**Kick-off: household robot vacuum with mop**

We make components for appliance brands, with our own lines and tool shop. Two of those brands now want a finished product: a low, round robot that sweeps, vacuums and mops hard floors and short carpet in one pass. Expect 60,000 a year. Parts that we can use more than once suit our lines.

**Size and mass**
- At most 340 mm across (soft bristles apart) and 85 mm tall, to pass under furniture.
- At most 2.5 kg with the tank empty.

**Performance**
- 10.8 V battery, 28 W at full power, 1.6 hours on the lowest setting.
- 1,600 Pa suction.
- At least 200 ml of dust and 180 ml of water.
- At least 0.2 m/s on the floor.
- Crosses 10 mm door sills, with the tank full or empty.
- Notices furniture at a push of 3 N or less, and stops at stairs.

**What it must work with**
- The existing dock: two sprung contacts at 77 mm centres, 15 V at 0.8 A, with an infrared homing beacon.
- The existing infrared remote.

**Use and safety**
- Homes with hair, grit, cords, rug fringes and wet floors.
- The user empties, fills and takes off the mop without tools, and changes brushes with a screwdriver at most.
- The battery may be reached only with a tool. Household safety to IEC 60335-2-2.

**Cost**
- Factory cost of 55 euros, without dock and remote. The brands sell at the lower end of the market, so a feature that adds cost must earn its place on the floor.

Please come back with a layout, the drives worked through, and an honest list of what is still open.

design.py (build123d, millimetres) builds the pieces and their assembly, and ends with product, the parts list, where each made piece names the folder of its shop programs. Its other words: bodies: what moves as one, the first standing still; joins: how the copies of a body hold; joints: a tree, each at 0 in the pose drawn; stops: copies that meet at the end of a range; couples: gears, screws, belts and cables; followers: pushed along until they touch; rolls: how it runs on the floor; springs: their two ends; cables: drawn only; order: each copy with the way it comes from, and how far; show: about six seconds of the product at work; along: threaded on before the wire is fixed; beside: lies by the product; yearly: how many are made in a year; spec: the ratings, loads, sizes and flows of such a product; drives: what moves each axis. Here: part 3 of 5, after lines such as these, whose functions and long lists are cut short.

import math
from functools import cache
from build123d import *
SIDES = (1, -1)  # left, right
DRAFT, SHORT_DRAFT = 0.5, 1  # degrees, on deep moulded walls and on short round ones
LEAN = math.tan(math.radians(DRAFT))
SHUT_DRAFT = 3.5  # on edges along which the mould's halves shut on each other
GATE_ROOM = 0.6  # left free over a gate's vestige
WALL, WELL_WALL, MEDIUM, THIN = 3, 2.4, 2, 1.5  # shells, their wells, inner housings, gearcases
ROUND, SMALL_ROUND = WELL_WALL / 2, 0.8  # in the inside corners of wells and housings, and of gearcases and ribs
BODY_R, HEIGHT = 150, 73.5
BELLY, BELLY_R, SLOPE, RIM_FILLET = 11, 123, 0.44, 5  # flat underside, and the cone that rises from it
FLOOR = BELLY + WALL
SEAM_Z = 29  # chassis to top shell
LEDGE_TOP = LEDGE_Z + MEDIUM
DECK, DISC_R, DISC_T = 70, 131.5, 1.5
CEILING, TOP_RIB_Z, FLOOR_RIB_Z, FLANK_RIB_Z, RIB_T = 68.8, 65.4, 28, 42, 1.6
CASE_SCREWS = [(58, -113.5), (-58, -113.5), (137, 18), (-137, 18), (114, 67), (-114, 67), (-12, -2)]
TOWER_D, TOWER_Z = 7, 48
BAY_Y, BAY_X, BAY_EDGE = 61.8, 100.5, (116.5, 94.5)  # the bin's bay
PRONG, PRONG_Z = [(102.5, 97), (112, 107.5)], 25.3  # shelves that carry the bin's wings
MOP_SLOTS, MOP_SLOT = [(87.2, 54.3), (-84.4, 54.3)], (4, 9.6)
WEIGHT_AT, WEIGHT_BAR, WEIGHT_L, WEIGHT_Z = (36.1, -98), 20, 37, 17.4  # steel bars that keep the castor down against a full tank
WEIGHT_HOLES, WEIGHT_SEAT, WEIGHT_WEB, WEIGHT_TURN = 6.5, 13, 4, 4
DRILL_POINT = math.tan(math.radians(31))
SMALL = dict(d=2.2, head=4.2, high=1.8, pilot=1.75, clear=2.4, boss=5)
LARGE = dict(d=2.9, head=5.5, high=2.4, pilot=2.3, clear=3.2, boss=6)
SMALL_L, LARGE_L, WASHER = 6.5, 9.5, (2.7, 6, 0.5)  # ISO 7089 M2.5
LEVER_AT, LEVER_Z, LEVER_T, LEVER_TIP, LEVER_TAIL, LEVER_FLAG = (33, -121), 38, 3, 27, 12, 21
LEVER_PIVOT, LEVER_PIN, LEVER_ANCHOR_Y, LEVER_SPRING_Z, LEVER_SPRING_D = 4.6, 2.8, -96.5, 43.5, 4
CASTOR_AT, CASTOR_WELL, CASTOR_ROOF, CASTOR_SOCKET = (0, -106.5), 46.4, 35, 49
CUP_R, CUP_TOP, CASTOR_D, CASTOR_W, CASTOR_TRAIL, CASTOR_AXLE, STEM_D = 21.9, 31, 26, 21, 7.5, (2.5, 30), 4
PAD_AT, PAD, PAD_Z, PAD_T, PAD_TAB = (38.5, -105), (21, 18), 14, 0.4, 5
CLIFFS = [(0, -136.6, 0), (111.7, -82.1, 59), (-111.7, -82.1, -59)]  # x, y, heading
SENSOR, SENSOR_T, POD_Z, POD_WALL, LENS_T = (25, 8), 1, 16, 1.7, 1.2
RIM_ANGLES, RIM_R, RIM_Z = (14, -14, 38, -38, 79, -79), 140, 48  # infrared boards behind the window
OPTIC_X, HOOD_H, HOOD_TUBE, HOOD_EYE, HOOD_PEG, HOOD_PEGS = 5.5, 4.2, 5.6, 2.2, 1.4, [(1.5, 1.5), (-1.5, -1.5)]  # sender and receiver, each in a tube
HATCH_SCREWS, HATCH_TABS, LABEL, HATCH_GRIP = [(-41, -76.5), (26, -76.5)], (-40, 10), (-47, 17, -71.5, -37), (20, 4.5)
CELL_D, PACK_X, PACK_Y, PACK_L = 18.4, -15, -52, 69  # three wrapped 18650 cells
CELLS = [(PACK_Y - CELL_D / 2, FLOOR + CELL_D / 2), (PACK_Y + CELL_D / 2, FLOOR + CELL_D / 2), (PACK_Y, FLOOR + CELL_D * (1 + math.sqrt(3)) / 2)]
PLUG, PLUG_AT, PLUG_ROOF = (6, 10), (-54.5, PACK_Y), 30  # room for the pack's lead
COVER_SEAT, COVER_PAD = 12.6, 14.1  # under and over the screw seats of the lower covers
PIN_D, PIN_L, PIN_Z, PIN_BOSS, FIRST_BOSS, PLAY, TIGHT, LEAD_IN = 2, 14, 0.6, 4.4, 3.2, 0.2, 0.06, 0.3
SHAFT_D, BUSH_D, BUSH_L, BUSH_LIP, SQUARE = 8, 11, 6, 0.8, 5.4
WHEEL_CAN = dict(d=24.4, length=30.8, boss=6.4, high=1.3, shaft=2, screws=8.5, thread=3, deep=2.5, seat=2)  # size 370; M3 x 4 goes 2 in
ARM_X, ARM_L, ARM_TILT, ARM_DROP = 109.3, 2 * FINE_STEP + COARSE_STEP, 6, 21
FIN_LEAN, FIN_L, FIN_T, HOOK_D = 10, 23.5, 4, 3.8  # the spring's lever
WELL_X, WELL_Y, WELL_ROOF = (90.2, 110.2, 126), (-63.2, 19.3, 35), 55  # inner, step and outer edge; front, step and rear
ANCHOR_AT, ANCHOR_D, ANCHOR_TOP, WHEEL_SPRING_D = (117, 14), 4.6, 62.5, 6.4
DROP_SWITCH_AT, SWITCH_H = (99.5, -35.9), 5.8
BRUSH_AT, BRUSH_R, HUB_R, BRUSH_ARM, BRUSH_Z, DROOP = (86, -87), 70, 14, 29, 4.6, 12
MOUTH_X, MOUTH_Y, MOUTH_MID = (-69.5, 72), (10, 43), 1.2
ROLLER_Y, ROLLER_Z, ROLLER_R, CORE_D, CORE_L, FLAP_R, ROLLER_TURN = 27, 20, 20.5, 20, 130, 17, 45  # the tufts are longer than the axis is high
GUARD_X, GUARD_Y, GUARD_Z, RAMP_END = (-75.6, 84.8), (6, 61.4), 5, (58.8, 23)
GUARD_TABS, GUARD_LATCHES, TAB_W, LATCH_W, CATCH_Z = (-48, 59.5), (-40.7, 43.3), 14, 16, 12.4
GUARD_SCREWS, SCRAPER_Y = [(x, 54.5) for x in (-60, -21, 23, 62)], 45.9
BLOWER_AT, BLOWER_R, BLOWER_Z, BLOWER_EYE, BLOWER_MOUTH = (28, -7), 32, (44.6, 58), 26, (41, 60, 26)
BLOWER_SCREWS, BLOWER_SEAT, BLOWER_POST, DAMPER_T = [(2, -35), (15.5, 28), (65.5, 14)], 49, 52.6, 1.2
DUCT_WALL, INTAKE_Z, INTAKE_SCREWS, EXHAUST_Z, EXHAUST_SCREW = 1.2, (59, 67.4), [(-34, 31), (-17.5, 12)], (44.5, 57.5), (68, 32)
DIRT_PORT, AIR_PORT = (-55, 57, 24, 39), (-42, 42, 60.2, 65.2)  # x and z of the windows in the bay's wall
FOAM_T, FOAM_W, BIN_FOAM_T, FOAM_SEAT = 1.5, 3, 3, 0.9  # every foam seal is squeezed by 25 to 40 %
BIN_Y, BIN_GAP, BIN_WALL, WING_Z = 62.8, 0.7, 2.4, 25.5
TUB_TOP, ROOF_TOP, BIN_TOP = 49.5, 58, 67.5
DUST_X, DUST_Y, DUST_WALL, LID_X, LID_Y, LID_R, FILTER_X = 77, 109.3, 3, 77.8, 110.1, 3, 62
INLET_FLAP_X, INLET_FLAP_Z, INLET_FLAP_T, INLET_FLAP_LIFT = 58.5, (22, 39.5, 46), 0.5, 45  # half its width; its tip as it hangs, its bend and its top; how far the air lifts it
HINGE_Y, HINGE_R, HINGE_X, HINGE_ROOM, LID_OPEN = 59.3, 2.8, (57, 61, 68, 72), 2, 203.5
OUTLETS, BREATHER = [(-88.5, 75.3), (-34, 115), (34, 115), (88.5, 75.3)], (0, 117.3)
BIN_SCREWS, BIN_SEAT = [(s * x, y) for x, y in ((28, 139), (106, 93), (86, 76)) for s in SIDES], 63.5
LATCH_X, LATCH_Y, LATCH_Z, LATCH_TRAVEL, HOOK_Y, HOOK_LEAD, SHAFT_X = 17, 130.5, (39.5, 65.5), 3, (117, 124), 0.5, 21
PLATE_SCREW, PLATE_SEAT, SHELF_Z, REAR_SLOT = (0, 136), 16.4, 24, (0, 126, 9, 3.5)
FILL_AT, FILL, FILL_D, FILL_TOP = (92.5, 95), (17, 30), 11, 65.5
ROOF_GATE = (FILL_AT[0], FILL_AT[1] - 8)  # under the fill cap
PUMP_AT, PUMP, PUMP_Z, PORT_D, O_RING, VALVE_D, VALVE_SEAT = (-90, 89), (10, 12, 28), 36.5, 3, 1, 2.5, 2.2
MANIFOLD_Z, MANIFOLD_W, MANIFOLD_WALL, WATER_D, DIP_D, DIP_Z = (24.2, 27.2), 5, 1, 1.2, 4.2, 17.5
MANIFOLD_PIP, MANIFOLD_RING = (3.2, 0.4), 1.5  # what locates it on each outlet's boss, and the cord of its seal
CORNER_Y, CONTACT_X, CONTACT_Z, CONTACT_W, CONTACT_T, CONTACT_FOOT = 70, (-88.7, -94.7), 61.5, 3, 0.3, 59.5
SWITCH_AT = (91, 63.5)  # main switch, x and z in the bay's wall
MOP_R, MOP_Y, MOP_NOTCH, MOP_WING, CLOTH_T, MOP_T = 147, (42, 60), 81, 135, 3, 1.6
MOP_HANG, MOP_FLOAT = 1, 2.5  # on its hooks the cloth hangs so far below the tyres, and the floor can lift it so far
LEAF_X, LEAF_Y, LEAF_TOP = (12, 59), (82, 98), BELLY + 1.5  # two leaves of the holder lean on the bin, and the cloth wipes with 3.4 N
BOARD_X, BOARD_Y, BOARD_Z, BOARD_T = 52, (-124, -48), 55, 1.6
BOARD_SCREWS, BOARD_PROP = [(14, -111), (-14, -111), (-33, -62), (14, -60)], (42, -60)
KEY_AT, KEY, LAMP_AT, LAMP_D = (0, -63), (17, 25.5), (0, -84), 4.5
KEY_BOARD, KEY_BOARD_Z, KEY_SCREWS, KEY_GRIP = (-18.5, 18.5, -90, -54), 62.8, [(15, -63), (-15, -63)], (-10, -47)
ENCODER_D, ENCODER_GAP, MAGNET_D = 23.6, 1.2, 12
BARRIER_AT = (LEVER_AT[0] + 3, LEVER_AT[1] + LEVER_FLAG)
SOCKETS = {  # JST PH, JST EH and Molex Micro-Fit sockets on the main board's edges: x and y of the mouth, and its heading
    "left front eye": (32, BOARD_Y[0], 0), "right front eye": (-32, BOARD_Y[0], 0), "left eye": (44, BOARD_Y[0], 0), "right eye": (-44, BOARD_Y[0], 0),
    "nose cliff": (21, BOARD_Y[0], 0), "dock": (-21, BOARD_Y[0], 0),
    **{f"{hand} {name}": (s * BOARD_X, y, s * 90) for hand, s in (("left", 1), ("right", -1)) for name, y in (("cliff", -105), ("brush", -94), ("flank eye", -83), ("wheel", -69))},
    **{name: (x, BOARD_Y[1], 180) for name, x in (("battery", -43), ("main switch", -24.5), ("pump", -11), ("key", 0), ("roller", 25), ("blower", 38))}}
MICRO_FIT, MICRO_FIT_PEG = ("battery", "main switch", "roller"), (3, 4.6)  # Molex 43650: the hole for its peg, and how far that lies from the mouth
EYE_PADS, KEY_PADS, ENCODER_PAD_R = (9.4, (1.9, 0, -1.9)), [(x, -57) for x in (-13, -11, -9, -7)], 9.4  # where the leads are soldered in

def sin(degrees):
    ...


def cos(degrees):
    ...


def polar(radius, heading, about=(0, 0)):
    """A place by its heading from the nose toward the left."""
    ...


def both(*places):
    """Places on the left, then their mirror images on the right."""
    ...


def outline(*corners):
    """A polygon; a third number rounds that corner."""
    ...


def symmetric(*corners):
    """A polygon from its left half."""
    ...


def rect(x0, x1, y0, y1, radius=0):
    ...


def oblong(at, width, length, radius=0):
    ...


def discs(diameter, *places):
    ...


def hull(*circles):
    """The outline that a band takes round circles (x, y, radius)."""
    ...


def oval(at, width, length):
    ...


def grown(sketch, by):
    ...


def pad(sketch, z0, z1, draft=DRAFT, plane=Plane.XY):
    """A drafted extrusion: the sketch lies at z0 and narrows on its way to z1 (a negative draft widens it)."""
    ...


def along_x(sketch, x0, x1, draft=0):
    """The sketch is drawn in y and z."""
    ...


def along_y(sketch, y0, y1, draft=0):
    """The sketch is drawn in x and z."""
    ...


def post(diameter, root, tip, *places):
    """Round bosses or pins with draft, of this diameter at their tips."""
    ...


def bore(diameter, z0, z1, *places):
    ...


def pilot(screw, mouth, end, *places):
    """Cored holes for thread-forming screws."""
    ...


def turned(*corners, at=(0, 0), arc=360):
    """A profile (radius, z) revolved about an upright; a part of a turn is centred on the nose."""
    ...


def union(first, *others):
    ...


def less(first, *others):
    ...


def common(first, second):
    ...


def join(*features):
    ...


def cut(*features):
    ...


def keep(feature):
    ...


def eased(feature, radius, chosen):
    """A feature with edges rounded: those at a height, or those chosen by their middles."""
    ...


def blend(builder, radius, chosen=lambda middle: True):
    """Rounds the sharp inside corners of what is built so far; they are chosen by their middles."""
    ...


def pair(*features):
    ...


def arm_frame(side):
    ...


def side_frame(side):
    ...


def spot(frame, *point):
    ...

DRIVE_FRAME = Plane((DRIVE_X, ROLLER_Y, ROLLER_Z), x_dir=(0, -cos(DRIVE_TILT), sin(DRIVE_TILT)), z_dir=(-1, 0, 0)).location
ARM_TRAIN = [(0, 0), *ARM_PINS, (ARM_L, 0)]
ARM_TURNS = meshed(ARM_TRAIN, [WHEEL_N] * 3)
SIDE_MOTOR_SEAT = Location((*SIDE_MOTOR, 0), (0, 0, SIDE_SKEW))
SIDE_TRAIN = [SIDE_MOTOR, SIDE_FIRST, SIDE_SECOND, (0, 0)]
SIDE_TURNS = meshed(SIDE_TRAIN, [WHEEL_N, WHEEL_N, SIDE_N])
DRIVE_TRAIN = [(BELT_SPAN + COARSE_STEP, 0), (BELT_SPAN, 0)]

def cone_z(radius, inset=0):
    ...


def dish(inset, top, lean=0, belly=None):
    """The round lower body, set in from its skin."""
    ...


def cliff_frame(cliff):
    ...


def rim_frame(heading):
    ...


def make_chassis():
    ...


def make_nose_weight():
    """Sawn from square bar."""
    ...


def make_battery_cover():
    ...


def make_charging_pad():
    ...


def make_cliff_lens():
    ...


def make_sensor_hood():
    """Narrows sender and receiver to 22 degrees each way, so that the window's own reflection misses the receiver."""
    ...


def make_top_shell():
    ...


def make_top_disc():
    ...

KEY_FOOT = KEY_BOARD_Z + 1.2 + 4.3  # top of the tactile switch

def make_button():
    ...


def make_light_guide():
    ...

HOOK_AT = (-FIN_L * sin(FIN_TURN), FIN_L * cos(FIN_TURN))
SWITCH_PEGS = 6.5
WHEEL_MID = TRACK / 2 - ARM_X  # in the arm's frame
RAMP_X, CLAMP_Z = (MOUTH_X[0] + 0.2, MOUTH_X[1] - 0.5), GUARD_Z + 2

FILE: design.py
@cache
def make_scraper_clamp():
    start, rear = SCRAPER_Y + 1.2, GUARD_Y[1] - 0.2
    profile = outline((start, GUARD_Z), (54, GUARD_Z), (rear, GUARD_Z + 3), (rear, GUARD_Z + 4.8), (53.6, CLAMP_Z), (start, CLAMP_Z))
    with BuildPart() as clamp:
        join(along_x(profile, RAMP_X[0] + 0.1, RAMP_X[1] + 0.2 - GATE_ROOM), bore(6.8, CLAMP_Z - 0.3, CLAMP_Z + 1.2, *GUARD_SCREWS))  # its gated end stands back from the guard
        cut(bore(SMALL["head"] + 0.6, 0, CLAMP_Z, *GUARD_SCREWS), bore(SMALL["clear"], 0, BELLY, *GUARD_SCREWS), bore(5, CLAMP_Z + 1.2, BELLY, *GUARD_SCREWS),
            *[pad(rect(x - 13.5, x + 13.5, 55.6, 70, 1), 0, BELLY, 0) for x in GUARD_LATCHES],
            *[pad(outline((x - 2.5, 48.4), (x + 2.5, 48.4), (x, 51.6)), 0, GUARD_Z + 0.3, 0) for x in GUARD_LATCHES])  # arrows to the latches
    return clamp.part

# Air ducts

def intake_plan(inset):
    half, mouth = AIR_PORT[1] + DUCT_WALL - inset, BAY_Y - 3
    return Sketch((hull((*BLOWER_AT, 17 - inset), (8 - AIR_PORT[1] - DUCT_WALL, 50, 8 - inset), (AIR_PORT[1] + DUCT_WALL - 8, 50, 8 - inset)) & rect(-60, 60, -40, 50)).faces()) + rect(-half, half, 50, mouth + 3 * bool(inset))


@cache
def make_intake_duct():
    low, high = INTAKE_Z
    with BuildPart() as duct:
        join(pad(intake_plan(0), low, high), *[pad(hull((x, y, 3), (x + 7, y + 5, 3.5)), low, low + THIN, 0) for x, y in INTAKE_SCREWS])
        cut(eased(pad(intake_plan(DUCT_WALL + 0.2), low + DUCT_WALL, high + 1, -DRAFT), DUCT_WALL / 2, low + DUCT_WALL), bore(BLOWER_EYE, 0, high, BLOWER_AT), bore(SMALL["clear"], 0, high, *INTAKE_SCREWS))
    return duct.part


@cache
def make_intake_lid():
    high, half = INTAKE_Z[1], AIR_PORT[1] - 0.4
    with BuildPart() as lid:
        join(pad(intake_plan(0), high, high + DUCT_WALL, 0), pad(rect(-half, half, BAY_Y - 4.3, BAY_Y - 3), high, AIR_PORT[3] + 0.1, 0))
        join(pad(intake_plan(DUCT_WALL + 0.2) - intake_plan(DUCT_WALL + 1.2) - rect(-60, 60, 49, 70), high, high - 0.8, 0))  # locates it for welding
    return lid.part


def exhaust_plan(inset):
    (x0, x1, y0), front, rear, out = BLOWER_MOUTH, 37.2, 56, 3 * bool(inset)
    plan = outline((x0 - DUCT_WALL + inset, y0 + 0.1 - out), (x1 + DUCT_WALL - inset, y0 + 0.1 - out), (x1 + DUCT_WALL - inset, front + inset, 2 + inset), (114, front + inset, 15 + inset),
                   (160, 22 + inset), (160, 80 - inset), (114, rear - inset, 15 + inset), (x0 - DUCT_WALL + inset, rear - inset, 16 - inset))
    return plan & discs(2 * (BODY_R - WALL - 2.6 + out))


@cache
def make_exhaust_duct():
    low, high = EXHAUST_Z
    with BuildPart() as duct:
        join(pad(exhaust_plan(0), low, high))
        cut(eased(pad(exhaust_plan(DUCT_WALL + 0.2), low + DUCT_WALL, high + 1, -DRAFT), DUCT_WALL / 2, low + DUCT_WALL))
    return duct.part


@cache
def make_exhaust_lid():
    high, (x, y) = EXHAUST_Z[1], EXHAUST_SCREW
    with BuildPart() as lid:
        join(pad(exhaust_plan(0), high, high + DUCT_WALL, 0), pad(hull((x, y, 3.2), (x - 7, y + 7, 8)), high, high + DUCT_WALL, 0))
        join(pad((exhaust_plan(DUCT_WALL + 0.2) - exhaust_plan(DUCT_WALL + 1.2)) & rect(30, 125, 29, 70), high, high - 0.8, 0))  # locates it for welding
        cut(bore(SMALL["clear"], 0, HEIGHT, EXHAUST_SCREW))
    return lid.part


def gasket(opening, thickness=FOAM_T):
    """Die-cut foam round an opening, drawn as it is before it is squeezed."""
    with BuildPart() as foam:
        join(pad(grown(opening, FOAM_W) - opening, 0, thickness, 0))
    return foam.part


@cache
def make_dirt_gasket():
    return gasket(rect(*DIRT_PORT, 2), BIN_FOAM_T)


@cache
def make_air_gasket():
    return gasket(rect(*AIR_PORT, 1), BIN_FOAM_T)


@cache
def make_duct_gasket():
    return gasket(rect(*AIR_PORT, 1))


@cache
def make_ramp_gasket():
    """Shuts the gap that the guard needs to swing in."""
    with BuildPart() as foam:
        join(pad(rect(*RAMP_X, RAMP_END[1] - 3.5, RAMP_END[1] + 0.5), 0, FOAM_T, 0))
    return foam.part


@cache
def make_blower_gasket():
    return gasket(discs(BLOWER_EYE))


@cache
def make_blower_pad():
    with BuildPart() as damper:
        join(pad(discs(9) - discs(4.7), 0, DAMPER_T, 0))
    return damper.part


# Bin and water tank

def bin_plan(inset, corners=False):
    """The bin from above; with corners, the cover's plan, whose front corners are cut away."""
    x, run = BAY_X - BIN_GAP, (BAY_EDGE[0] - BAY_X) / (BAY_EDGE[1] - BAY_Y)
    side = lambda y: (x + (y - BAY_Y) * run, y)
    front = [(LID_X + 3, BIN_Y), (LID_X + 7, CORNER_Y), side(CORNER_Y)] if corners else [side(BIN_Y)]
    return grown(symmetric(*front, side(110), (side(110)[0], 170)), -inset)


def tub_body(inset):
    top = TUB_TOP + bool(inset)
    flank = outline((BAY_X - BIN_GAP, BAY_Y - 8), (BAY_X - BIN_GAP, BAY_Y + 2.5), (PRONG[0][0] - BIN_GAP, PRONG[0][1] + 0.4), (PRONG[1][0] + 4.3, PRONG[1][1] + 6.3), (140, PRONG[1][1] + 6.3), (140, BAY_Y - 8))
    return less(common(dish(inset, top, LEAN), pad(bin_plan(inset), top, 0)), *pair(pad(grown(flank, inset), WING_Z + inset, 0, -DRAFT)))


def service_well(grow):
    well = pad(rect(-SHAFT_X - grow, SHAFT_X + grow, 123.5 - grow, 143.5 + grow, 2 + grow), BELLY - 2, SHELF_Z + grow)
    return well if grow else eased(well, ROUND, SHELF_Z)


def latch_window(behind=3):
    return pad(rect(-LATCH_X - 0.3, LATCH_X + 0.3, 144, BODY_R + behind), LATCH_Z[0] - LATCH_TRAVEL, TUB_TOP + 1, -DRAFT)


def dirt_port(ahead=1):
    return along_y(rect(DIRT_PORT[0] + 0.5, DIRT_PORT[1] - 0.5, DIRT_PORT[2], DIRT_PORT[3] - 0.5, 2), BIN_Y - ahead, BIN_Y + BIN_WALL + 1)


def hinge_bores():
    return along_x(discs(PIN_D, (HINGE_Y, TUB_TOP)), HINGE_X[0] - 1, HINGE_X[3] + 1)


def recess_plan(grow, front=40):
    """The filter lid's recess; grown, the walls round it, whose corners all have one centre."""
    return rect(-LID_X - 0.4 - grow, LID_X + 0.4 + grow, front, LID_Y + 0.4 + grow, LID_R + grow)


DUST_GROW = DUST_X + DUST_WALL - LID_X - 0.4  # the roof's wall stands wholly on the dust chamber's, with 0.3 to spare


def tub_blank():
    room = tub_body(BIN_WALL / 2)
    with BuildPart() as walls:  # the dust chamber's, and baffles in the tank
        join(pad(recess_plan(DUST_GROW, 50) - rect(-DUST_X, DUST_X, 40, DUST_Y, 3), TUB_TOP, BELLY, -DRAFT),
             *pair(*[pad(rect(x - RIB_T / 2, x + RIB_T / 2, DUST_Y + 12, y), TUB_TOP - 3, BELLY, -DRAFT) for x, y in ((32, 139), (50, 134))]))
        keep(room)
    with BuildPart() as fittings:  # latch shaft and outlets
        join(service_well(BIN_WALL), pad(rect(-SHAFT_X - THIN, SHAFT_X + THIN, LATCH_Y - 0.5 - THIN, 160) - rect(-SHAFT_X, SHAFT_X, LATCH_Y - 0.5, 170), TUB_TOP, BELLY, -DRAFT))
        blend(fittings, SMALL_ROUND, lambda middle: abs(middle.X) < SHAFT_X + 0.5 and middle.Y < LATCH_Y + 10 and middle.Z > SHELF_Z)
        join(post(5, SHELF_Z, SHELF_Z + 7, PLATE_SCREW), post(4.6, BELLY, FLOOR + 4, BREATHER), post(MANIFOLD_W, BELLY, MANIFOLD_Z[0], *OUTLETS),
             post(MANIFOLD_PIP[0], MANIFOLD_Z[0] - 1, MANIFOLD_Z[0] + MANIFOLD_PIP[1], *OUTLETS),
             *[pad(rect(x - 1.4, x + 1.4, DUST_Y + 1, y), MANIFOLD_Z[0], BELLY, -DRAFT) for x, y in OUTLETS[1:3]])
        keep(room)
    lug = hull((HINGE_Y, TUB_TOP, HINGE_R), (BIN_Y + 1, TUB_TOP - 1.5, 1.45)) - rect(BIN_Y - 0.7, 70, TUB_TOP, 60)
    with BuildPart() as tub:
        join(tub_body(0), *pair(pad(discs(2 * (BODY_R - THIN - 0.05)) & rect(SHAFT_X + 4, 110, 102, 160), TUB_TOP, TUB_TOP + 0.6, 0)))  # a tongue locates the roof for welding
        cut(tub_body(BIN_WALL))
        join(walls.part)
        blend(tub, ROUND, lambda middle: middle.Z < TUB_TOP - 1 and room.solid().is_inside(middle))
        join(fittings.part, *pair(*[common(along_x(lug, 50, 80), union(*[pad(rect(x0, x1, 50, 70), TUB_TOP, TUB_TOP + s * 5, 1) for s in SIDES])) for x0, x1 in (HINGE_X[:2], HINGE_X[2:])]))
        cut(service_well(0), latch_window(), dirt_port())
        join(post(LARGE["boss"], SHELF_Z + 1, PLATE_SEAT + 1.6, PLATE_SCREW))
        cut(pilot(LARGE, PLATE_SEAT + 1.6, SHELF_Z + 5, PLATE_SCREW), bore(WATER_D, BELLY, FLOOR, *OUTLETS, BREATHER),
            pad(discs(VALVE_SEAT, BREATHER), BELLY + THIN, FLOOR + 5, -DRAFT), pad(discs(1.8, *OUTLETS), BELLY + THIN, MANIFOLD_Z[1], -DRAFT),
            pad(discs(7, *OUTLETS) - discs(4.2, *OUTLETS), BELLY, BELLY + 0.6, 15), pad(discs(4, BREATHER) - discs(2.8, BREATHER), BELLY, BELLY + 0.3, 0))
    return tub.part


@cache
def make_bin_tub():
    with BuildPart() as tub:
        join(tub_blank())
        cut(*pair(hinge_bores()))
    return tub.part


@cache
def make_inlet_flap():
    """Die-cut sheet, glued on above the dust inlet; it is drawn as the air lifts it, and hangs over the inlet when the blower stops."""
    (tip, bend, top), t, lift = INLET_FLAP_Z, INLET_FLAP_T, INLET_FLAP_LIFT
    wall = lambda z: BIN_Y + BIN_WALL + (TUB_TOP + 1 - z) * LEAN  # the tub's inner face
    y, z = wall(bend) + (bend - tip) * sin(lift), bend - (bend - tip) * cos(lift)
    profile = outline((wall(top), top), (wall(bend), bend), (y, z), (y + t * cos(lift), z + t * sin(lift)),
                      (wall(bend) + t, bend + t * math.tan(math.radians(lift / 2))), (wall(top) + t, top))
    with BuildPart() as flap:
        join(along_x(profile, -INLET_FLAP_X, INLET_FLAP_X))
    return flap.part


@cache
def make_service_plate():
    """Shuts the dry well under the latch, and takes the mop's rear hook."""
    outer, low = BODY_R - 2.5, BELLY - 1.2
    skin = turned((BELLY_R - 6, low), (BELLY_R + 1.2, low), (outer, cone_z(outer, -1.6)), (outer, cone_z(outer, -0.05)), (BELLY_R, BELLY - 0.05), (BELLY_R - 6, BELLY - 0.05))
    with BuildPart() as plate:
        join(common(skin, pad(symmetric((23.5, 121.5, 3), (39, 150)), 0, SEAM_Z, 0)))
        join(less(post(11, 0, PLATE_SEAT + 1.6, PLATE_SCREW), turned((BELLY_R, 0), (BELLY_R, cone_z(BELLY_R, -0.8)), (outer, cone_z(outer, -0.8)), (outer, 0))))
        cut(pad(discs(9, PLATE_SCREW), PLATE_SEAT, 0, -DRAFT), bore(LARGE["clear"], 0, SEAM_Z, PLATE_SCREW), pad(oblong(REAR_SLOT[:2], *REAR_SLOT[2:]), 0, SEAM_Z, 0))
    return plate.part


def ring_plan(inset, corners=False):
    """Round the filter lid's recess."""
    return (bin_plan(inset, corners) & discs(2 * (BODY_R - inset))) - recess_plan(inset)


PUMP_TOP, PORT_L = PUMP_Z + PUMP[2], 3.5
PUMP_PORTS = INTAKE, FEED = [(PUMP_AT[0], PUMP_AT[1] + s * 3) for s in (-1, 1)]
MANIFOLD_TOP = MANIFOLD_Z[1] + MANIFOLD_WALL
SOCKET_Z = MANIFOLD_TOP + 0.2


def pump_plan(grow):
    return oblong(PUMP_AT, PUMP[0] + 0.2 + 2 * grow, PUMP[1] + 0.2 + 2 * grow, 1 + grow)


def pump_well(grow):
    """Its wall rises as a kerb above the roof."""
    return pad(pump_plan(grow), PUMP_Z - grow, PUMP_TOP + (not grow), -DRAFT)


@cache
def make_tank_roof():
    """Hot-plate welded on the tub, it closes the water tank; only its edge shows. The 0.4 that melts off each rim is left out."""
    shaft = lambda grow: rect(-SHAFT_X - grow, SHAFT_X + grow, LATCH_Y - 0.5 - grow, 160)
    cheeks = (discs(2 * BODY_R) - discs(2 * (BODY_R - BIN_WALL))) & rect(LATCH_X + 0.4, SHAFT_X + 1, 140, 160)
    with BuildPart() as roof:
        join(pad(ring_plan(0) - shaft(0), TUB_TOP, ROOF_TOP), *pair(pad(cheeks, TUB_TOP, ROOF_TOP)))
        join(pad(oval(FILL_AT, *FILL), ROOF_TOP, FILL_TOP), post(SMALL["boss"] - 0.4, ROOF_TOP, BIN_SEAT - THIN, *BIN_SCREWS),
             *[pad(oblong((x, CORNER_Y + BIN_WALL / 2), CONTACT_W - 0.4, BIN_WALL), ROOF_TOP, CONTACT_FOOT, 0) for x in CONTACT_X])  # plinths keep the contacts off the wet roof
        cut(pad(ring_plan(THIN) - shaft(THIN), TUB_TOP, ROOF_TOP - BIN_WALL), pad(oval(FILL_AT, FILL[0] - 3.2, FILL[1] - 3.2), TUB_TOP + 1, FILL_TOP - BIN_WALL))
        join(pump_well(THIN), post(SMALL["boss"] - 0.4, ROOF_TOP - 1, ROOF_TOP - 3.2, *BIN_SCREWS), post(DIP_D, PUMP_Z - 1, DIP_Z, INTAKE),
             pad(oval(PUMP_AT, PORT_D + 5, PUMP[1] + 2.2), SOCKET_Z, PUMP_Z - 1, -DRAFT))
        cut(*[bore(PORT_D + 1.6 * cord, z - 1.4 * cord, z + 1.4 * cord, *at) for z, cord, at in ((PUMP_Z, O_RING, PUMP_PORTS), (SOCKET_Z, MANIFOLD_RING, [FEED]))],
            bore(PORT_D + PLAY, PUMP_Z - PORT_L - 0.3, PUMP_Z, *PUMP_PORTS),
            bore(PORT_D + PLAY, SOCKET_Z, PUMP_Z, FEED), pad(discs(2, INTAKE), DIP_Z, PUMP_Z, -DRAFT))  # the pump's ports and the manifold's nipple each plug into an O-ring
        cut(pump_well(0), bore(FILL_D, ROOF_TOP, HEIGHT, (FILL_AT[0], FILL_AT[1] + 5)), pilot(SMALL, BIN_SEAT - THIN, ROOF_TOP - 2, *BIN_SCREWS),
            pad(oblong((PUMP_AT[0] - 1, PUMP_AT[1] - PUMP[1] / 2), 5, 6), PUMP_TOP - 1.5, PUMP_TOP, 0))  # a notch for the pump's leads
    return roof.part


@cache
def make_pump_gasket():
    """Closed-cell foam under the cover: it shuts the pump's well and holds the pump down.."""
    with BuildPart() as foam:
        join(pad(pump_plan(THIN + 0.4), 0, FOAM_T, 0))
    return foam.part


def manifold_plan(inset):
    """It hugs the dust chamber's wall, with a branch to the pump and to each front outlet."""
    near, half = DUST_GROW + 0.6, MANIFOLD_W / 2 - inset
    x, end = LID_X + 0.4 + near + MANIFOLD_W / 2, OUTLETS[0][1]
    band = (recess_plan(near + MANIFOLD_W - inset) - recess_plan(near + inset, 30)) & rect(-BAY_X, BAY_X, end, BODY_R)
    return band + [hull((*at, half), (math.copysign(x, at[0]), at[1], half)) for at in (OUTLETS[0], OUTLETS[3], FEED)]


@cache
def make_manifold():
    """Leads the pump's water to the four outlets, on whose bosses it is welded."""
    low, high = MANIFOLD_Z
    with BuildPart() as tray:
        join(pad(manifold_plan(0), low, high, 0))
        cut(pad(manifold_plan(MANIFOLD_WALL), low + MANIFOLD_WALL, high, 0), bore(WATER_D, low, high, *OUTLETS), bore(MANIFOLD_PIP[0] + 0.1, low, low + MANIFOLD_PIP[1], *OUTLETS))
    return tray.part


@cache
def make_manifold_lid():
    low, tip = MANIFOLD_Z[1], SOCKET_Z + PORT_L
    with BuildPart() as lid:
        join(pad(manifold_plan(0), low, MANIFOLD_TOP, 0), pad(manifold_plan(MANIFOLD_WALL + 0.1), low - 0.4, low, 0))  # a tongue locates it for welding
        join(turned((0, low), (PORT_D / 2, low), (PORT_D / 2, tip - LEAD_IN), (PORT_D / 2 - LEAD_IN, tip), (0, tip), at=FEED))
        cut(bore(WATER_D, 0, tip, FEED))
    return lid.part


LID_CATCH_Z = ROOF_TOP + 2.1


def cover_notches(behind=3):
    """From below: the latch's window, the contacts' seats and the bar that the lid catches under. From above: the slot for the hook and the lid's tab."""
    return ([pad(rect(-13.4, 13.4, LID_Y - 1, LID_Y + 4), LID_CATCH_Z, ROOF_TOP - 1, 0), pad(rect(-13.4, 13.4, LID_Y + 1.8, LID_Y + 4), BIN_TOP - 4, ROOF_TOP, 0),
             pad(rect(-LATCH_X - 0.4, LATCH_X + 0.4, 144, BODY_R + behind), LATCH_Z[1] + 0.2, ROOF_TOP - 1, -DRAFT),
             *[pad(oblong((x, CORNER_Y + BIN_WALL / 2), CONTACT_W + 0.2, BIN_WALL + 2), CONTACT_FOOT + 2 * CONTACT_T, ROOF_TOP - 1, 0) for x in CONTACT_X]],
            [pad(rect(-13.4, 13.4, LID_Y - 1, HOOK_Y[1] + 0.3, 1), BIN_TOP - 4.5, BIN_TOP + 1, -DRAFT)])


@cache
def make_bin_cover():
    with BuildPart() as cover:
        join(pad(ring_plan(0, True), ROOF_TOP, BIN_TOP))
        cut(eased(pad(ring_plan(BIN_WALL, True), ROOF_TOP, LATCH_Z[1]), ROUND, LATCH_Z[1]))
        join(post(7.2, BIN_TOP - 1, BIN_SEAT - THIN, *BIN_SCREWS))
        join(*pair(pad(rect(13.6, LATCH_X, LATCH_Y - 1.8, LATCH_Y - 0.2), ROOF_TOP + 1, BIN_TOP - 1, -DRAFT)))  # take the hook's pull
        cut(*sum(cover_notches(), []), pad(oval(FILL_AT, FILL[0] + 0.6, FILL[1] + 0.6), BIN_TOP - 3, HEIGHT, 0),
            pad(discs(SMALL["head"] + 0.5, *BIN_SCREWS), BIN_SEAT, HEIGHT, -DRAFT), bore(SMALL["clear"], 0, HEIGHT, *BIN_SCREWS))
    return cover.part


LID_WALL, SCREEN_Z, FILTER_T, HEPA_GAP = 2, TUB_TOP + 2.4, (2, 6), 1.05
SCREEN_CATCH = (12, TUB_TOP + 1.05)  # width and sill of the windows that the screen clicks into


def filter_plan(inset, radius=0):
    return rect(inset - FILTER_X, FILTER_X - inset, BIN_Y + LID_WALL + inset, LID_Y - LID_WALL - inset, radius)


def screen_windows(reach=1):
    window = rect(-SCREEN_CATCH[0] / 2 - 0.2, SCREEN_CATCH[0] / 2 + 0.2, SCREEN_CATCH[1], SCREEN_Z)
    return [along_y(window, BIN_Y - reach, BIN_Y + LID_WALL + 1), along_y(window, LID_Y + reach, LID_Y - LID_WALL - 1)]


def air_port(ahead=1):
    return along_y(rect(*AIR_PORT, 1), BIN_Y - ahead, BIN_Y + LID_WALL + 1)


def lid_blank():
    ceiling, foot = BIN_TOP - LID_WALL, TUB_TOP
    knuckle = discs(2 * HINGE_R, (HINGE_Y, foot)) + outline((HINGE_Y, foot + 0.1), (BIN_Y + 1, foot + 0.1), (BIN_Y + 1, foot + 4), (HINGE_Y, foot + 2.6))
    barb = outline((LID_Y - 1, ROOF_TOP - 0.6), (LID_Y + 1.1, ROOF_TOP + 1.2), (LID_Y + 1.1, LID_CATCH_Z - 0.7), (LID_Y - 1, LID_CATCH_Z + 1.2))
    with BuildPart() as lid:
        join(pad(outline((-LID_X, BIN_Y), (LID_X, BIN_Y), (LID_X, LID_Y, LID_R), (-LID_X, LID_Y, LID_R)), foot, BIN_TOP))
        cut(eased(pad(filter_plan(0), SCREEN_Z, ceiling), LID_WALL / 2, ceiling), pad(filter_plan(0), foot, SCREEN_Z, 0),
            *pair(eased(pad(rect(FILTER_X + 1.2, LID_X - LID_WALL, BIN_Y + LID_WALL, LID_Y - LID_WALL, 1.4), foot, ceiling), LID_WALL / 2, ceiling)))
        join(*[pad(rect(x - 0.7, x + 0.7, BIN_Y + 6, LID_Y - 1), SCREEN_Z + sum(FILTER_T), BIN_TOP - 1, -DRAFT) for x in (-52, -20, 20, 52)])  # hold the filter off the air slot
        join(*pair(common(along_x(knuckle, 50, 80), union(*[pad(rect(HINGE_X[1] + 0.2, HINGE_X[2] - 0.2, 50, 70), foot, foot + s * 6, 1) for s in SIDES]))))
        join(along_y(rect(-9, 9, BIN_TOP - 2, BIN_TOP - 0.05), LID_Y - 1, LID_Y + 4, DRAFT), pad(rect(-8.7, 8.7, LID_Y - 1, LID_Y), foot, BIN_TOP - 1.9, -DRAFT),
             along_x(barb, -5, 5))  # finger tab, and the catch under it
        cut(air_port(), *screen_windows(), pad(rect(-FILTER_X, FILTER_X, BIN_Y + 5, LID_Y - 6, 3), BIN_TOP - 0.3, HEIGHT, 0))
    return lid.part


@cache
def make_filter_lid():
    with BuildPart() as lid:
        join(lid_blank())
        cut(*pair(along_x(discs(PIN_D + PLAY, (HINGE_Y, TUB_TOP)), HINGE_X[0], HINGE_X[3])))
    return lid.part


@cache
def make_screen_frame():
    front, rear, (width, sill), top = BIN_Y + LID_WALL + 0.1, LID_Y - LID_WALL - 0.1, SCREEN_CATCH, SCREEN_Z - 0.2
    with BuildPart() as frame:
        join(pad(filter_plan(0.1), TUB_TOP + 0.1, top, 0))
        cut(pad(rect(FILTER_X - GATE_ROOM, FILTER_X, BIN_Y, LID_Y), TUB_TOP, SCREEN_Z, 0))  # the gated end stands back from the lid
        join(*[along_x(outline((edge, sill - 0.05), (edge + way * 0.55, sill + 0.55), (edge, top)), -width / 2, width / 2) for edge, way in ((front, -1), (rear, 1))])  # barbs, ramped both ways
        with Locations(*[(x, 0) for x in (-38.5, 0, 38.5)]):
            add(pad(rect(-17.5, 17.5, front + 4, rear - 4, 1), TUB_TOP, SCREEN_Z, 0), mode=Mode.SUBTRACT)
        join(*pair(pad(oblong((FILTER_X - 3, (front + rear) / 2), 1.4, 20, 0.6), TUB_TOP - 6, TUB_TOP + 1, -DRAFT)))  # grips
    return frame.part


@cache
def make_screen_mesh():
    with BuildPart() as mesh:
        join(pad(filter_plan(0.3), SCREEN_Z - 0.2, SCREEN_Z, 0))
    return mesh.part


@cache
def make_foam_filter():
    with BuildPart() as foam:
        join(pad(filter_plan(0.1, 1), 0, FILTER_T[0], 0))
    return foam.part


@cache
def make_hepa_filter():
    low = SCREEN_Z + FILTER_T[0]
    with BuildPart() as hepa:
        join(pad(filter_plan(HEPA_GAP), low, low + FILTER_T[1], 0))
        for z in (low, low + FILTER_T[1]):  # pleats
            with Locations(*[(4 * k, 0) for k in range(-14, 15)]):
                add(along_y(outline((-1.6, z), (0, z - 2), (1.6, z), (0, z + 2)), BIN_Y + LID_WALL + 3, LID_Y - LID_WALL - 3), mode=Mode.SUBTRACT)
    return hepa.part


@cache
def make_filter_seal():
    """Foam tape round the filter's frame."""
    low = SCREEN_Z + FILTER_T[0] + 0.5
    with BuildPart() as tape:
        join(pad(filter_plan(HEPA_GAP - FOAM_T) - filter_plan(HEPA_GAP), low, low + 5, 0))
    return tape.part


LATCH_FLANGE = 144.9  # where the flanges lie behind the bin's wall


def hook_lane():
    """The hook's flanks, carried on along the latch's top."""
    return along_y(rect(-12, 12, 0, HEIGHT), HOOK_Y[0] - 4, BODY_R + 2, -SHUT_DRAFT)


@cache
def make_bin_latch():
    """Pressed down by a finger in its pocket, it draws its hook off the top shell's rib. The hook's face leans, so that it catches early and draws the bin home."""
    low, high = LATCH_Z
    face = rect(-LATCH_X, LATCH_X, low, high, 1.5)
    hook = outline((HOOK_Y[0] - 1, high - 2.2), (LATCH_Y + 1, high - 3.2), (LATCH_Y + 1, high - 0.2), (HOOK_Y[1], high - 0.1), (HOOK_Y[1], BIN_TOP + 0.6),
                   (HOOK_Y[1] - HOOK_LEAD, DECK - 0.3), (HOOK_Y[1] - HOOK_LEAD - 1.2, DECK - 0.3), (HOOK_Y[0] - 1, high - 0.6))
    with BuildPart() as latch:
        join(along_y(face, LATCH_FLANGE - 1, LATCH_Y, DRAFT), along_y(face, LATCH_FLANGE - 1, BODY_R + 1, DRAFT),
             along_y(rect(-SHAFT_X + 0.5, SHAFT_X - 0.5, low - LATCH_TRAVEL - 0.5, high - 1), LATCH_FLANGE - 1, LATCH_FLANGE + 0.9))
        keep(bore(2 * BODY_R - 0.4, 0, HEIGHT))
        join(common(along_x(hook, -20, 20), hook_lane()))
        cut(common(along_x(outline((HOOK_Y[1], high - 0.2), (BODY_R + 1, high - 0.6), (BODY_R + 1, high + 1), (HOOK_Y[1], high + 1)), -20, 20), hook_lane()))  # draft behind the hook
        cut(eased(along_y(rect(-LATCH_X + 1.8, LATCH_X - 1.8, low + 2.6, high - 1.8, 1.5), BODY_R + 1, LATCH_Y + 1.8, 1), SMALL_ROUND, lambda middle: middle.Y < LATCH_Y + 2))
        blend(latch, SMALL_ROUND, lambda middle: abs(middle.Y - LATCH_Y) < 0.01 and abs(middle.X) < 1)  # under the hook
    return latch.part


@cache
def make_fill_cap():
    plug = (FILL_AT[0], FILL_AT[1] + 5)
    with BuildPart() as cap:
        join(pad(oval(FILL_AT, *FILL), FILL_TOP, BIN_TOP, 0), pad(discs(FILL_D + 0.8, plug), FILL_TOP, FILL_TOP - 4.5, 1))
        cut(pad(discs(FILL_D - 3.4, plug), FILL_TOP - 4.5, FILL_TOP), pad(oblong((FILL_AT[0], FILL_AT[1] + FILL[1] / 2), 7, 6, 1), BIN_TOP - 0.8, HEIGHT, 0))  # a nail's grip
        cut(bore(5, FILL_TOP, FILL_TOP + GATE_ROOM, ROOF_GATE))  # room for the roof's gate
    return cap.part


CONTACT_LEGS, CONTACT_GAP = (4.5, 2.8), BIN_WALL + 0.05


@cache
def make_pump_contact():
    """A clip round the lower edge of the cover's wall; y = 0 is the wall's outer face."""
    t, (front, back), wall = CONTACT_T, CONTACT_LEGS, CONTACT_GAP
    profile = outline((-t, front), (-t, 0, 2 * t), (wall + t, 0, 2 * t), (wall + t, back), (wall, back), (wall, t, t), (0, t, t), (0, front))
    with BuildPart() as contact:
        join(along_x(profile, -CONTACT_W / 2, CONTACT_W / 2))
    return contact.part



def mop_plan(grow):
    plan = symmetric((MOP_NOTCH - grow, MOP_Y[1] - grow, 4), (MOP_NOTCH - grow, MOP_Y[0] - grow, 6), (MOP_WING + grow, MOP_Y[0] - grow, 8), (MOP_WING + grow, 170))
    return plan & discs(2 * (MOP_R + grow))


MOP_TOP = CLOTH_T - MOP_HANG + 0.5 + MOP_T
HOOK_TAPES = [(0, 137, 0), (-44, 71, 0), (44, 71, 0), (-90, 103, 41), (90, 103, -41), (-110, 52, 0), (110, 52, 0)]  # x, y, turn
HOOK_TAPE = (38, 13)


def mop_barbs():
    """Each hook's place, its width along y, and the way its barb points."""
    return [(x, y, MOP_SLOT[1] - 2, 1 if x > 0 else -1) for x, y in MOP_SLOTS]


def barbed(edge, way, sill):
    """A hook that clicks over a sill; it is ramped both ways."""
    low = MOP_TOP - MOP_T
    return outline((edge - way * 1.5, low), (edge - way * 1.3, sill + 3.2), (edge - way * 0.4, sill + 3.2), (edge + way * 0.7, sill + 1.1), (edge + way * 0.7, sill + 0.7), (edge, sill), (edge - way * 0.1, low))


def leaf_flanks():
    """They lean where the leaf has risen out of the plate."""
    plan = rect(*LEAF_X, *LEAF_Y)
    return union(pad(plan, MOP_TOP - MOP_T, MOP_TOP, 0), pad(plan, MOP_TOP, FLOOR, SHUT_DRAFT))


@cache
def make_mop_holder():
    """It slides up on its hooks and pegs, so that the robot's weight stays on the wheels; the leaves are drawn free."""
    low, (root, tip) = MOP_TOP - MOP_T, LEAF_X
    leaf = outline((root, low), (tip - 2, LEAF_TOP - MOP_T), (tip, LEAF_TOP - MOP_T), (tip, LEAF_TOP), (tip - 2, LEAF_TOP), (root, MOP_TOP))
    with BuildPart() as holder:
        join(pad(mop_plan(0), low, MOP_TOP, 0), pad(mop_plan(0), MOP_TOP, BELLY - 1))
        cut(eased(pad(mop_plan(-THIN), MOP_TOP, BELLY, -DRAFT), SMALL_ROUND, MOP_TOP), pad(rect(-MOP_NOTCH - 10, MOP_NOTCH + 10, 0, 70), MOP_TOP, BELLY, -DRAFT))
        cut(pad(discs(2 * (BELLY_R + 5)), BELLY - MOP_FLOAT, BELLY, -DRAFT), pad(rect(0, GUARD_X[1] + 0.6, 0, MOP_Y[1], SMALL_ROUND), 0, BELLY, 0))  # room to rise under the belly and beside the guard
        cut(*pair(pad(rect(root, tip + MOP_T, LEAF_Y[0] - MOP_T, LEAF_Y[1] + MOP_T), 0, MOP_TOP, 0)))
        join(*pair(common(along_y(leaf, 0, MOP_R), leaf_flanks())))
        join(*[pad(discs(6.2, p) - discs(3.4, p), MOP_TOP, 26, 1) for p in CASE_SCREWS[4:6]])  # pegs that enter two screw wells
        join(*[pad(discs(9, p), MOP_TOP, BELLY - MOP_FLOAT) for p in OUTLETS])  # funnels under the outlets; they end its rise
        for x, y, width, way in mop_barbs():
            edge = x + way * (MOP_SLOT[0] / 2 - 0.1)
            cut(pad(rect(edge - way * 0.1, edge + way * 1.6, y - width / 2 - 0.3, y + width / 2 + 0.3), 0, MOP_TOP, 0))
            join(common(along_y(barbed(edge, way, FLOOR), 0, 100), pad(oblong((x, y), 12, width), low, FLOOR + 5, SHUT_DRAFT)))
        edge, half = REAR_SLOT[1] + REAR_SLOT[3] / 2 - 0.1, REAR_SLOT[2] / 2 - 0.5
        cut(pad(rect(-half - 0.3, half + 0.3, edge - 0.1, edge + 1.6), 0, MOP_TOP, 0))
        join(common(along_x(barbed(edge, 1, cone_z(edge + 0.1)), -10, 10), pad(rect(-half, half, edge - 6, edge + 6), low, FLOOR + 5, SHUT_DRAFT)))  # the rear hook clicks over the service plate
        cut(*[pad(discs(6, p), low, BELLY + 1, -DRAFT) for p in OUTLETS])
    return holder.part


@cache
def make_hook_tape():
    with BuildPart() as tape:
        join(pad(oblong((0, 0), *HOOK_TAPE, 1), 0, 0.5, 0))
    return tape.part


@cache
def make_mop_cloth():
    with BuildPart() as cloth:
        join(pad(mop_plan(2), 0, CLOTH_T, 0))
    return cloth.part


# Bare circuit boards

def board(plan, thickness, *holes):
    with BuildPart() as laminate:
        join(pad(plan, 0, thickness, 0))
        for diameter, places in holes:
            cut(bore(diameter, 0, thickness, *places))
    return laminate.part


@cache
def make_main_board():
    return board(rect(-BOARD_X, BOARD_X, *BOARD_Y, 2), BOARD_T, (SMALL["clear"], BOARD_SCREWS),
                 (MICRO_FIT_PEG[0], [polar(-MICRO_FIT_PEG[1], heading, (x, y)) for x, y, heading in map(SOCKETS.get, MICRO_FIT)]))


@cache
def make_button_board():
    return board(rect(*KEY_BOARD, 2), 1.2, (SMALL["clear"], KEY_SCREWS))


@cache
def make_sensor_board():
    return board(oblong((0, 0), *SENSOR, 1), SENSOR_T, (HOOD_PEG + 0.1, HOOD_PEGS))


TAG_X, TAG = 8, (0.4, 2)  # the motors' solder tags
ENCODER_PADS = [polar(ENCODER_PAD_R, 15 * k) for k in range(-2, 3)]


@cache
def make_encoder_board():
    return board(discs(ENCODER_D), 1, (4, [(0, 0)]), (2.2, [(s * TAG_X, 0) for s in SIDES]))



def coil(spring):
    with BuildPart() as tube:
        join(pad(discs(spring["outer"]) - discs(spring["outer"] - 2 * spring["wire"]), 0, spring["fitted_length"], 0))
    return tube.part


HOOK_END = spot(arm_frame(1), *HOOK_AT, ANCHOR_AT[0] - ARM_X)
WHEEL_SPRING_Y = HOOK_END[1] - HOOK_D / 2, ANCHOR_AT[1] + ANCHOR_D / 2  # lengths are taken inside the hooks, which go round the far sides of their pegs
LEVER_SPRING_Y = LEVER_AT[1] - LEVER_PIN / 2, LEVER_ANCHOR_Y + LEVER_PIN / 2
WHEEL_SPRING = dict(wire=0.6, outer=WHEEL_SPRING_D, active_coils=34, free_length=31.5, fitted_length=round(WHEEL_SPRING_Y[1] - WHEEL_SPRING_Y[0], 1), ends="hooks")
# 0.2 N/mm and 0.5 N of initial tension: the two hold the bumper out with 2.1 N
LEVER_SPRING = dict(wire=0.4, outer=LEVER_SPRING_D, active_coils=28, free_length=18, fitted_length=round(LEVER_SPRING_Y[1] - LEVER_SPRING_Y[0], 1), ends="hooks")
LATCH_SPRING = dict(wire=0.55, outer=7.5, active_coils=5, free_length=20, fitted_length=round(LATCH_Z[0] + 0.05 - SHELF_Z - BIN_WALL, 2), ends="closed")


@cache
def make_wheel_spring():
    return coil(WHEEL_SPRING)


@cache
def make_lever_spring():
    return coil(LEVER_SPRING)


@cache
def make_latch_spring():
    return coil(LATCH_SPRING)


# Bought parts

@cache
def make_screw(d, length, head, high, point):
    """A pan head with a cross recess; screws for plastics end in a point."""
    with BuildPart() as screw:
        join(turned((0, -length), (d / 2 - point * 0.51, -length), (d / 2, point - length), (d / 2, 0), (head / 2, 0), (head / 2, high * 0.55), (head / 3, high), (0, high)))
        with PolarLocations(0, 2, 0, 180):
            add(along_y(outline((-head * 0.3, high), (head * 0.3, high), (head * 0.08, high * 0.3), (-head * 0.08, high * 0.3)), -d / 9, d / 9), mode=Mode.SUBTRACT)
    return screw.part


def make_small_screw():
    return make_screw(SMALL["d"], SMALL_L, SMALL["head"], SMALL["high"], 1.76)


def make_large_screw():
    return make_screw(LARGE["d"], LARGE_L, LARGE["head"], LARGE["high"], 2.32)


@cache
def make_pin(d, length):
    with BuildPart() as pin:
        join(bore(d, 0, length))
        chamfer(pin.edges().filter_by(GeomType.CIRCLE), d / 10)
    return pin.part


@cache
def make_ring(inner, outer, length):
    with BuildPart() as ring:
        join(pad(discs(outer) - discs(inner), 0, length, 0))
    return ring.part


@cache
def make_clip():
    with BuildPart() as clip:
        join(pad(discs(7) - discs(3.2) - outline((0.6, -1.3), (4, -1.9), (4, 1.9), (0.6, 1.3)), 0, 0.6, 0))
    return clip.part


@cache
def make_motor(d, length, boss, high, shaft, screws, thread, deep, **_):
    """A can motor with its face on z = 0, its screws along y and its tags along x; the knurl on its shaft is left off."""
    with BuildPart() as can:
        join(turned((0, high), (boss / 2, high), (boss / 2, 0), (d / 2, 0, 0.8), (d / 2, 3 - length), (d / 2 - 0.5, 3 - length), (d / 2 - 0.5, -length), (0, -length)))
        join(*[pad(oblong((s * TAG_X, 0), *TAG), -length, -length - 2.5, 0) for s in SIDES])
        cut(bore(shaft + 0.04, -length, high), bore(thread, -deep, 0, (0, screws), (0, -screws)))
    return can.part


@cache
def make_shaft(d, z0, z1):
    with BuildPart() as shaft:
        join(bore(d, z0, z1))
    return shaft.part


@cache
def make_battery():
    with BuildPart() as pack:
        join(along_x(hull(*[(y, z, CELL_D / 2 - 1.5) for y, z in CELLS]), PACK_X - PACK_L / 2, PACK_X + PACK_L / 2))
        join(*[along_x(discs(CELL_D - 0.02, cell), PACK_X - PACK_L / 2 + 1, PACK_X + PACK_L / 2 - 1) for cell in CELLS])
    return pack.part

@cache
def make_blower():
    (x, y), (low, high), (x0, x1, mouth) = BLOWER_AT, BLOWER_Z, BLOWER_MOUTH
    with BuildPart() as blower:
        join(bore(2 * BLOWER_R, low, high, BLOWER_AT), pad(rect(x0 - 1, x1 + 0.5, y, mouth), low, high, 0), bore(26, low - 12, low, BLOWER_AT))
        join(*[pad(hull((*ear, 4.5), (x + (ear[0] - x) * 0.7, y + (ear[1] - y) * 0.7, 6)), BLOWER_SEAT + 1, BLOWER_POST - 1, 0) for ear in BLOWER_SCREWS])
        cut(bore(2 * BLOWER_R - 2.4, low + 1.2, high - 1.2, BLOWER_AT), pad(rect(x0 + 0.2, x1 - 0.7, y, mouth), low + 1.2, high - 1.2, 0), bore(BLOWER_EYE, low + 2, high, BLOWER_AT),
            bore(3.04, low - 10, high, BLOWER_AT), bore(5.4, low, high, *BLOWER_SCREWS))
    return blower.part


@cache
def make_impeller():
    low, high = BLOWER_Z
    with BuildPart() as impeller:
        join(bore(3, low - 9.9, low + 5), bore(52, low + 1.8, low + 2.8), pad(discs(9), low + 2.8, low + 7, 25), pad(discs(52) - discs(BLOWER_EYE - 1), high - 2.6, high - 1.7, 0))
        with PolarLocations(0, 9):
            add(pad(outline((11, 0), (17, 8), (18.5, 17.5), (17.7, 17.6), (16.2, 8.3), (10.4, 0.5)), low + 2.8, high - 2.6, 0))
    return impeller.part


@cache
def make_pump():
    with BuildPart() as pump:
        join(pad(oblong(PUMP_AT, *PUMP[:2], 1), PUMP_Z, PUMP_Z + 12, 0), pad(oblong(PUMP_AT, *PUMP[:2]) & discs(PUMP[1], PUMP_AT), PUMP_Z + 12, PUMP_TOP, 0), bore(PORT_D, PUMP_Z - PORT_L, PUMP_Z, *PUMP_PORTS))
        cut(bore(1.4, 0, PUMP_Z + 3, *PUMP_PORTS))
    return pump.part


@cache
def make_o_ring(cord):
    with BuildPart() as ring:
        Torus((PORT_D + cord) / 2, cord / 2)
    return ring.part


@cache
def make_breather_valve():
    """A duckbill that lets air into the tank and no water out; z = 0 is its shoulder."""
    with BuildPart() as valve:
        join(bore(VALVE_D, -3, 0), bore(4.4, 0, 1), common(bore(3.4, 1, 5.5), along_x(outline((-1.8, 1), (1.8, 1), (0.3, 5.5), (-0.3, 5.5)), -2, 2)))
        cut(bore(1.2, -3, 2))
    return valve.part


@cache
def make_strainer():
    """A cap of fine mesh on the dip tube, whose end is z = 0; the mesh is drawn as slots."""
    with BuildPart() as strainer:
        join(bore(DIP_D + 1.2, -1.6, 2.5))
        cut(bore(DIP_D - 0.04, 0, 2.5), bore(DIP_D - 1, -1.2, 0), *[pad(oblong((x, 0), 0.5, 2), -2, 0, 0) for x in (-0.9, 0, 0.9)])
    return strainer.part


@cache
def make_battery_plug():
    """Both halves, mated; it is drawn out with the pack and parted there."""
    with BuildPart() as plug:
        join(pad(oblong(PLUG_AT, *PLUG, 0.5), PLUG_ROOF - 10, PLUG_ROOF, 0))
    return plug.part


def snap_in(at, width, depth):
    """A body that clicks into a window of the bay's wall by a spring barb at each end."""
    half, (x, z) = width / 2 - 0.05, at
    barbs = [pad(outline((x + s * half, BAY_Y - 2.05), (x + s * (half + 0.45), BAY_Y - 2.05), (x + s * half, BAY_Y - 3.5)), z - 1.5, z + 1.5, 0) for s in SIDES]
    slits = [pad(rect(x + s * (half - 1.2), x + s * (half - 0.6), BAY_Y - depth + 0.5, BAY_Y), z - 3, z + 3, 0) for s in SIDES]
    return less(union(along_y(oblong(at, 2 * half, 4.9), BAY_Y - depth, BAY_Y), *barbs), *slits)


POGO_D = 1.5


@cache
def make_pogo_block():
    middle = sum(CONTACT_X) / 2
    with BuildPart() as block:
        join(snap_in((middle, CONTACT_Z), 11, 5), along_y(oblong((middle, CONTACT_Z), 13, 6), BAY_Y, BAY_Y + 4))
        cut(along_y(discs(POGO_D - TIGHT, *[(x, CONTACT_Z) for x in CONTACT_X]), BAY_Y - 5, BAY_Y + 4))
    return block.part


@cache
def make_main_switch():
    with BuildPart() as switch:
        join(snap_in(SWITCH_AT, 12, 5), along_y(oblong(SWITCH_AT, 14, 7), BAY_Y, BAY_Y + 0.6))
        join(*[along_y(oblong((SWITCH_AT[0] + s * 3.5, SWITCH_AT[1]), 1.5, 0.4), BAY_Y - 8, BAY_Y - 5) for s in SIDES])
        cut(along_y(oblong(SWITCH_AT, 6, 3.1), BAY_Y - 3, BAY_Y + 1))
    return switch.part


@cache
def make_main_switch_knob():
    with BuildPart() as knob:
        join(along_y(oblong((SWITCH_AT[0] - 1.5, SWITCH_AT[1]), 3, 3), BAY_Y - 2.95, BAY_Y + 4))
    return knob.part


@cache
def make_microswitch():
    """12.8 x 6.5 x 5.8, lying on z = 0 between its two holes; the plunger points to +y."""
    with BuildPart() as case:
        join(pad(rect(-6.4, 6.4, -1.5, 5, 0.4), 0, SWITCH_H, 0), *[pad(oblong((x, -3.25), 0.5, 3.5), 2.3, 3.5, 0) for x in (-5.08, 0, 5.08)])
        cut(bore(2, 0, 6, *both((SWITCH_PEGS / 2, 0))), along_y(discs(1.7, (-1.5, 2.9)), 1.4, 5))
    return case.part


@cache
def make_microswitch_plunger():
    with BuildPart() as plunger:
        join(along_y(discs(1.6, (-1.5, 2.9)), 3.5, 7))
        fillet(plunger.edges().group_by(Axis.Y)[-1], 0.3)
    return plunger.part


@cache
def make_tact_switch():
    with BuildPart() as switch:
        join(pad(oblong((0, 0), 6, 6), 0, 3.5, 0), *[pad(oblong((0, y), 9, 0.7), 0, 0.3, 0) for y in (-2.25, 2.25)])
        cut(bore(3.7, 2.45, 4))
    return switch.part


@cache
def make_light_barrier():
    """A slot-type photo interrupter that hangs under the board, whose underside is z = 0."""
    with BuildPart() as barrier:
        join(pad(oblong((0, 0), 6.4, 13.7), -10.6, 0, 0))
        cut(pad(oblong((0, 0), 7, 5), -11, -3.1, 0))
    return barrier.part


# Places

def down(z, *places):
    """Screws that are driven downward, their heads bearing at z."""
    return [Location((*p[:2], z)) for p in places]


def up(z, *places):
    return [Location((*p[:2], z), (180, 0, 0)) for p in places]


def within(frames, places):
    return [frame * place for frame in frames for place in places]


def facing(origin, z_dir, x_dir=(1, 0, 0)):
    return Plane(origin, x_dir=x_dir, z_dir=z_dir).location


ARMS, GEARBOXES = [arm_frame(s) for s in SIDES], [side_frame(s) for s in SIDES]


def shafts(k):
    """The k-th shaft of the two wheel arms, then of the two side gearboxes."""
    return [frame * Location((*train[k], 0), (0, 0, turns[k])) for frames, train, turns in ((ARMS, ARM_TRAIN, ARM_TURNS), (GEARBOXES, SIDE_TRAIN, SIDE_TURNS)) for frame in frames]


WHEELS = within(ARMS, [Pos(ARM_L, 0, WHEEL_MID)])
BRUSHES = down(0, *both(BRUSH_AT))
SIDE_MOTORS = within(GEARBOXES, [SIDE_MOTOR_SEAT])
ROLLER_MOTOR = DRIVE_FRAME * Pos(*DRIVE_TRAIN[0])
ROLLER = facing((MOUTH_MID, ROLLER_Y, ROLLER_Z), (1, 0, 0), (0, cos(ROLLER_TURN), sin(ROLLER_TURN)))
CASTOR_HUB = (0, CASTOR_AT[1] + CASTOR_TRAIL, CASTOR_D / 2)
DROP_SWITCHES = [Location((x, y, WELL_ROOF + MEDIUM), (0, 0, 180)) for x, y in both(DROP_SWITCH_AT)]
BAY_WALL, BAY_WALL_INSIDE = [facing((0, y, 0), (0, -1, 0)) for y in (BAY_Y - FOAM_SEAT + BIN_FOAM_T, BAY_Y - 1.92)]
ENCODER_Z = -WHEEL_CAN["length"] - ENCODER_GAP
MAGNET_Z, MAGNET_T = ENCODER_Z - 5.8, 2.5
KEY_TOP = KEY_BOARD_Z + 1.2
RIM_SENSORS = [rim_frame(heading) * Location((0, SENSOR_T / 2, RIM_Z + SENSOR[1] / 2), (90, 0, 0)) for heading in RIM_ANGLES]
MOP_LAID = Location((150, 0, MOP_HANG), (0, 0, -90))

if __name__ == "__main__":
    small_screw, large_screw, pin = make_small_screw(), make_large_screw(), make_pin(PIN_D, PIN_L)
    bush, washer = make_ring(SHAFT_D + 0.02, BUSH_D, BUSH_L), make_ring(*WASHER)
    assembly = Compound(children=[
        Location() * make_chassis(),  # Chassis-1
        Location() * make_top_shell(),  # Top shell-1
        Pos(0, 0, HEIGHT - DISC_T) * make_top_disc(),  # Top disc-1
        *[place * large_screw for place in up(TOWER_Z, *CASE_SCREWS)],  # Case screw
        Pos(*KEY_AT) * make_button(),  # Button-1
        Pos(*LAMP_AT) * make_light_guide(),  # Light guide-1
        Pos(0, 0, KEY_BOARD_Z) * make_button_board(),  # Button board-1
        Pos(*KEY_AT, KEY_TOP) * make_tact_switch(),  # Key switch-1
        Pos(*KEY_AT, KEY_TOP) * make_shaft(3.5, 2.7, KEY_FOOT - KEY_TOP),  # Key switch plunger-1
        *[place * small_screw for place in up(KEY_BOARD_Z, *KEY_SCREWS)],  # Button board screw
        Pos(0, 0, BOARD_Z) * make_main_board(),  # Main board-1
        *[place * small_screw for place in down(BOARD_Z + BOARD_T, *BOARD_SCREWS)],  # Main board screw
        *[place * make_light_barrier() for place in down(BOARD_Z, *both(BARRIER_AT))],  # Light barrier
        *[cliff_frame(cliff) * Pos(0, 0, POD_Z) * make_cliff_lens() for cliff in CLIFFS],  # Cliff lens
        *[cliff_frame(cliff) * up(LEDGE_TOP + SENSOR_T, (0, 0))[0] * make_sensor_board() for cliff in CLIFFS],  # Cliff sensor board
        *[place * make_sensor_board() for place in RIM_SENSORS],  # Rim sensor board
        *[place * Pos(0, 0, SENSOR_T) * make_sensor_hood() for place in RIM_SENSORS],  # Sensor hood
        *[Location((s * WEIGHT_AT[0], WEIGHT_AT[1], WEIGHT_Z), (0, 0, s * WEIGHT_TURN)) * make_nose_weight() for s in SIDES],  # Nose weight
        *[place * large_screw for place in down(WEIGHT_Z + WEIGHT_SEAT + WEIGHT_WEB - DRILL_POINT * (WEIGHT_HOLES - LARGE["head"]) / 2, *both(WEIGHT_AT))],  # Weight screw
        *[place * make_charging_pad() for place in down(PAD_Z - PAD_T, *both(PAD_AT))],  # Charging pad
        Location() * make_battery(),  # Battery-1
        Location() * make_battery_plug(),  # Battery plug-1
        Location() * make_battery_cover(),  # Battery cover-1
        *[place * small_screw for place in up(COVER_SEAT, *HATCH_SCREWS)],  # Battery cover screw
        Location() * make_main_switch(),  # Main switch-1
        Location() * make_main_switch_knob(),  # Main switch knob-1
        Location() * make_pogo_block(),  # Contact block-1
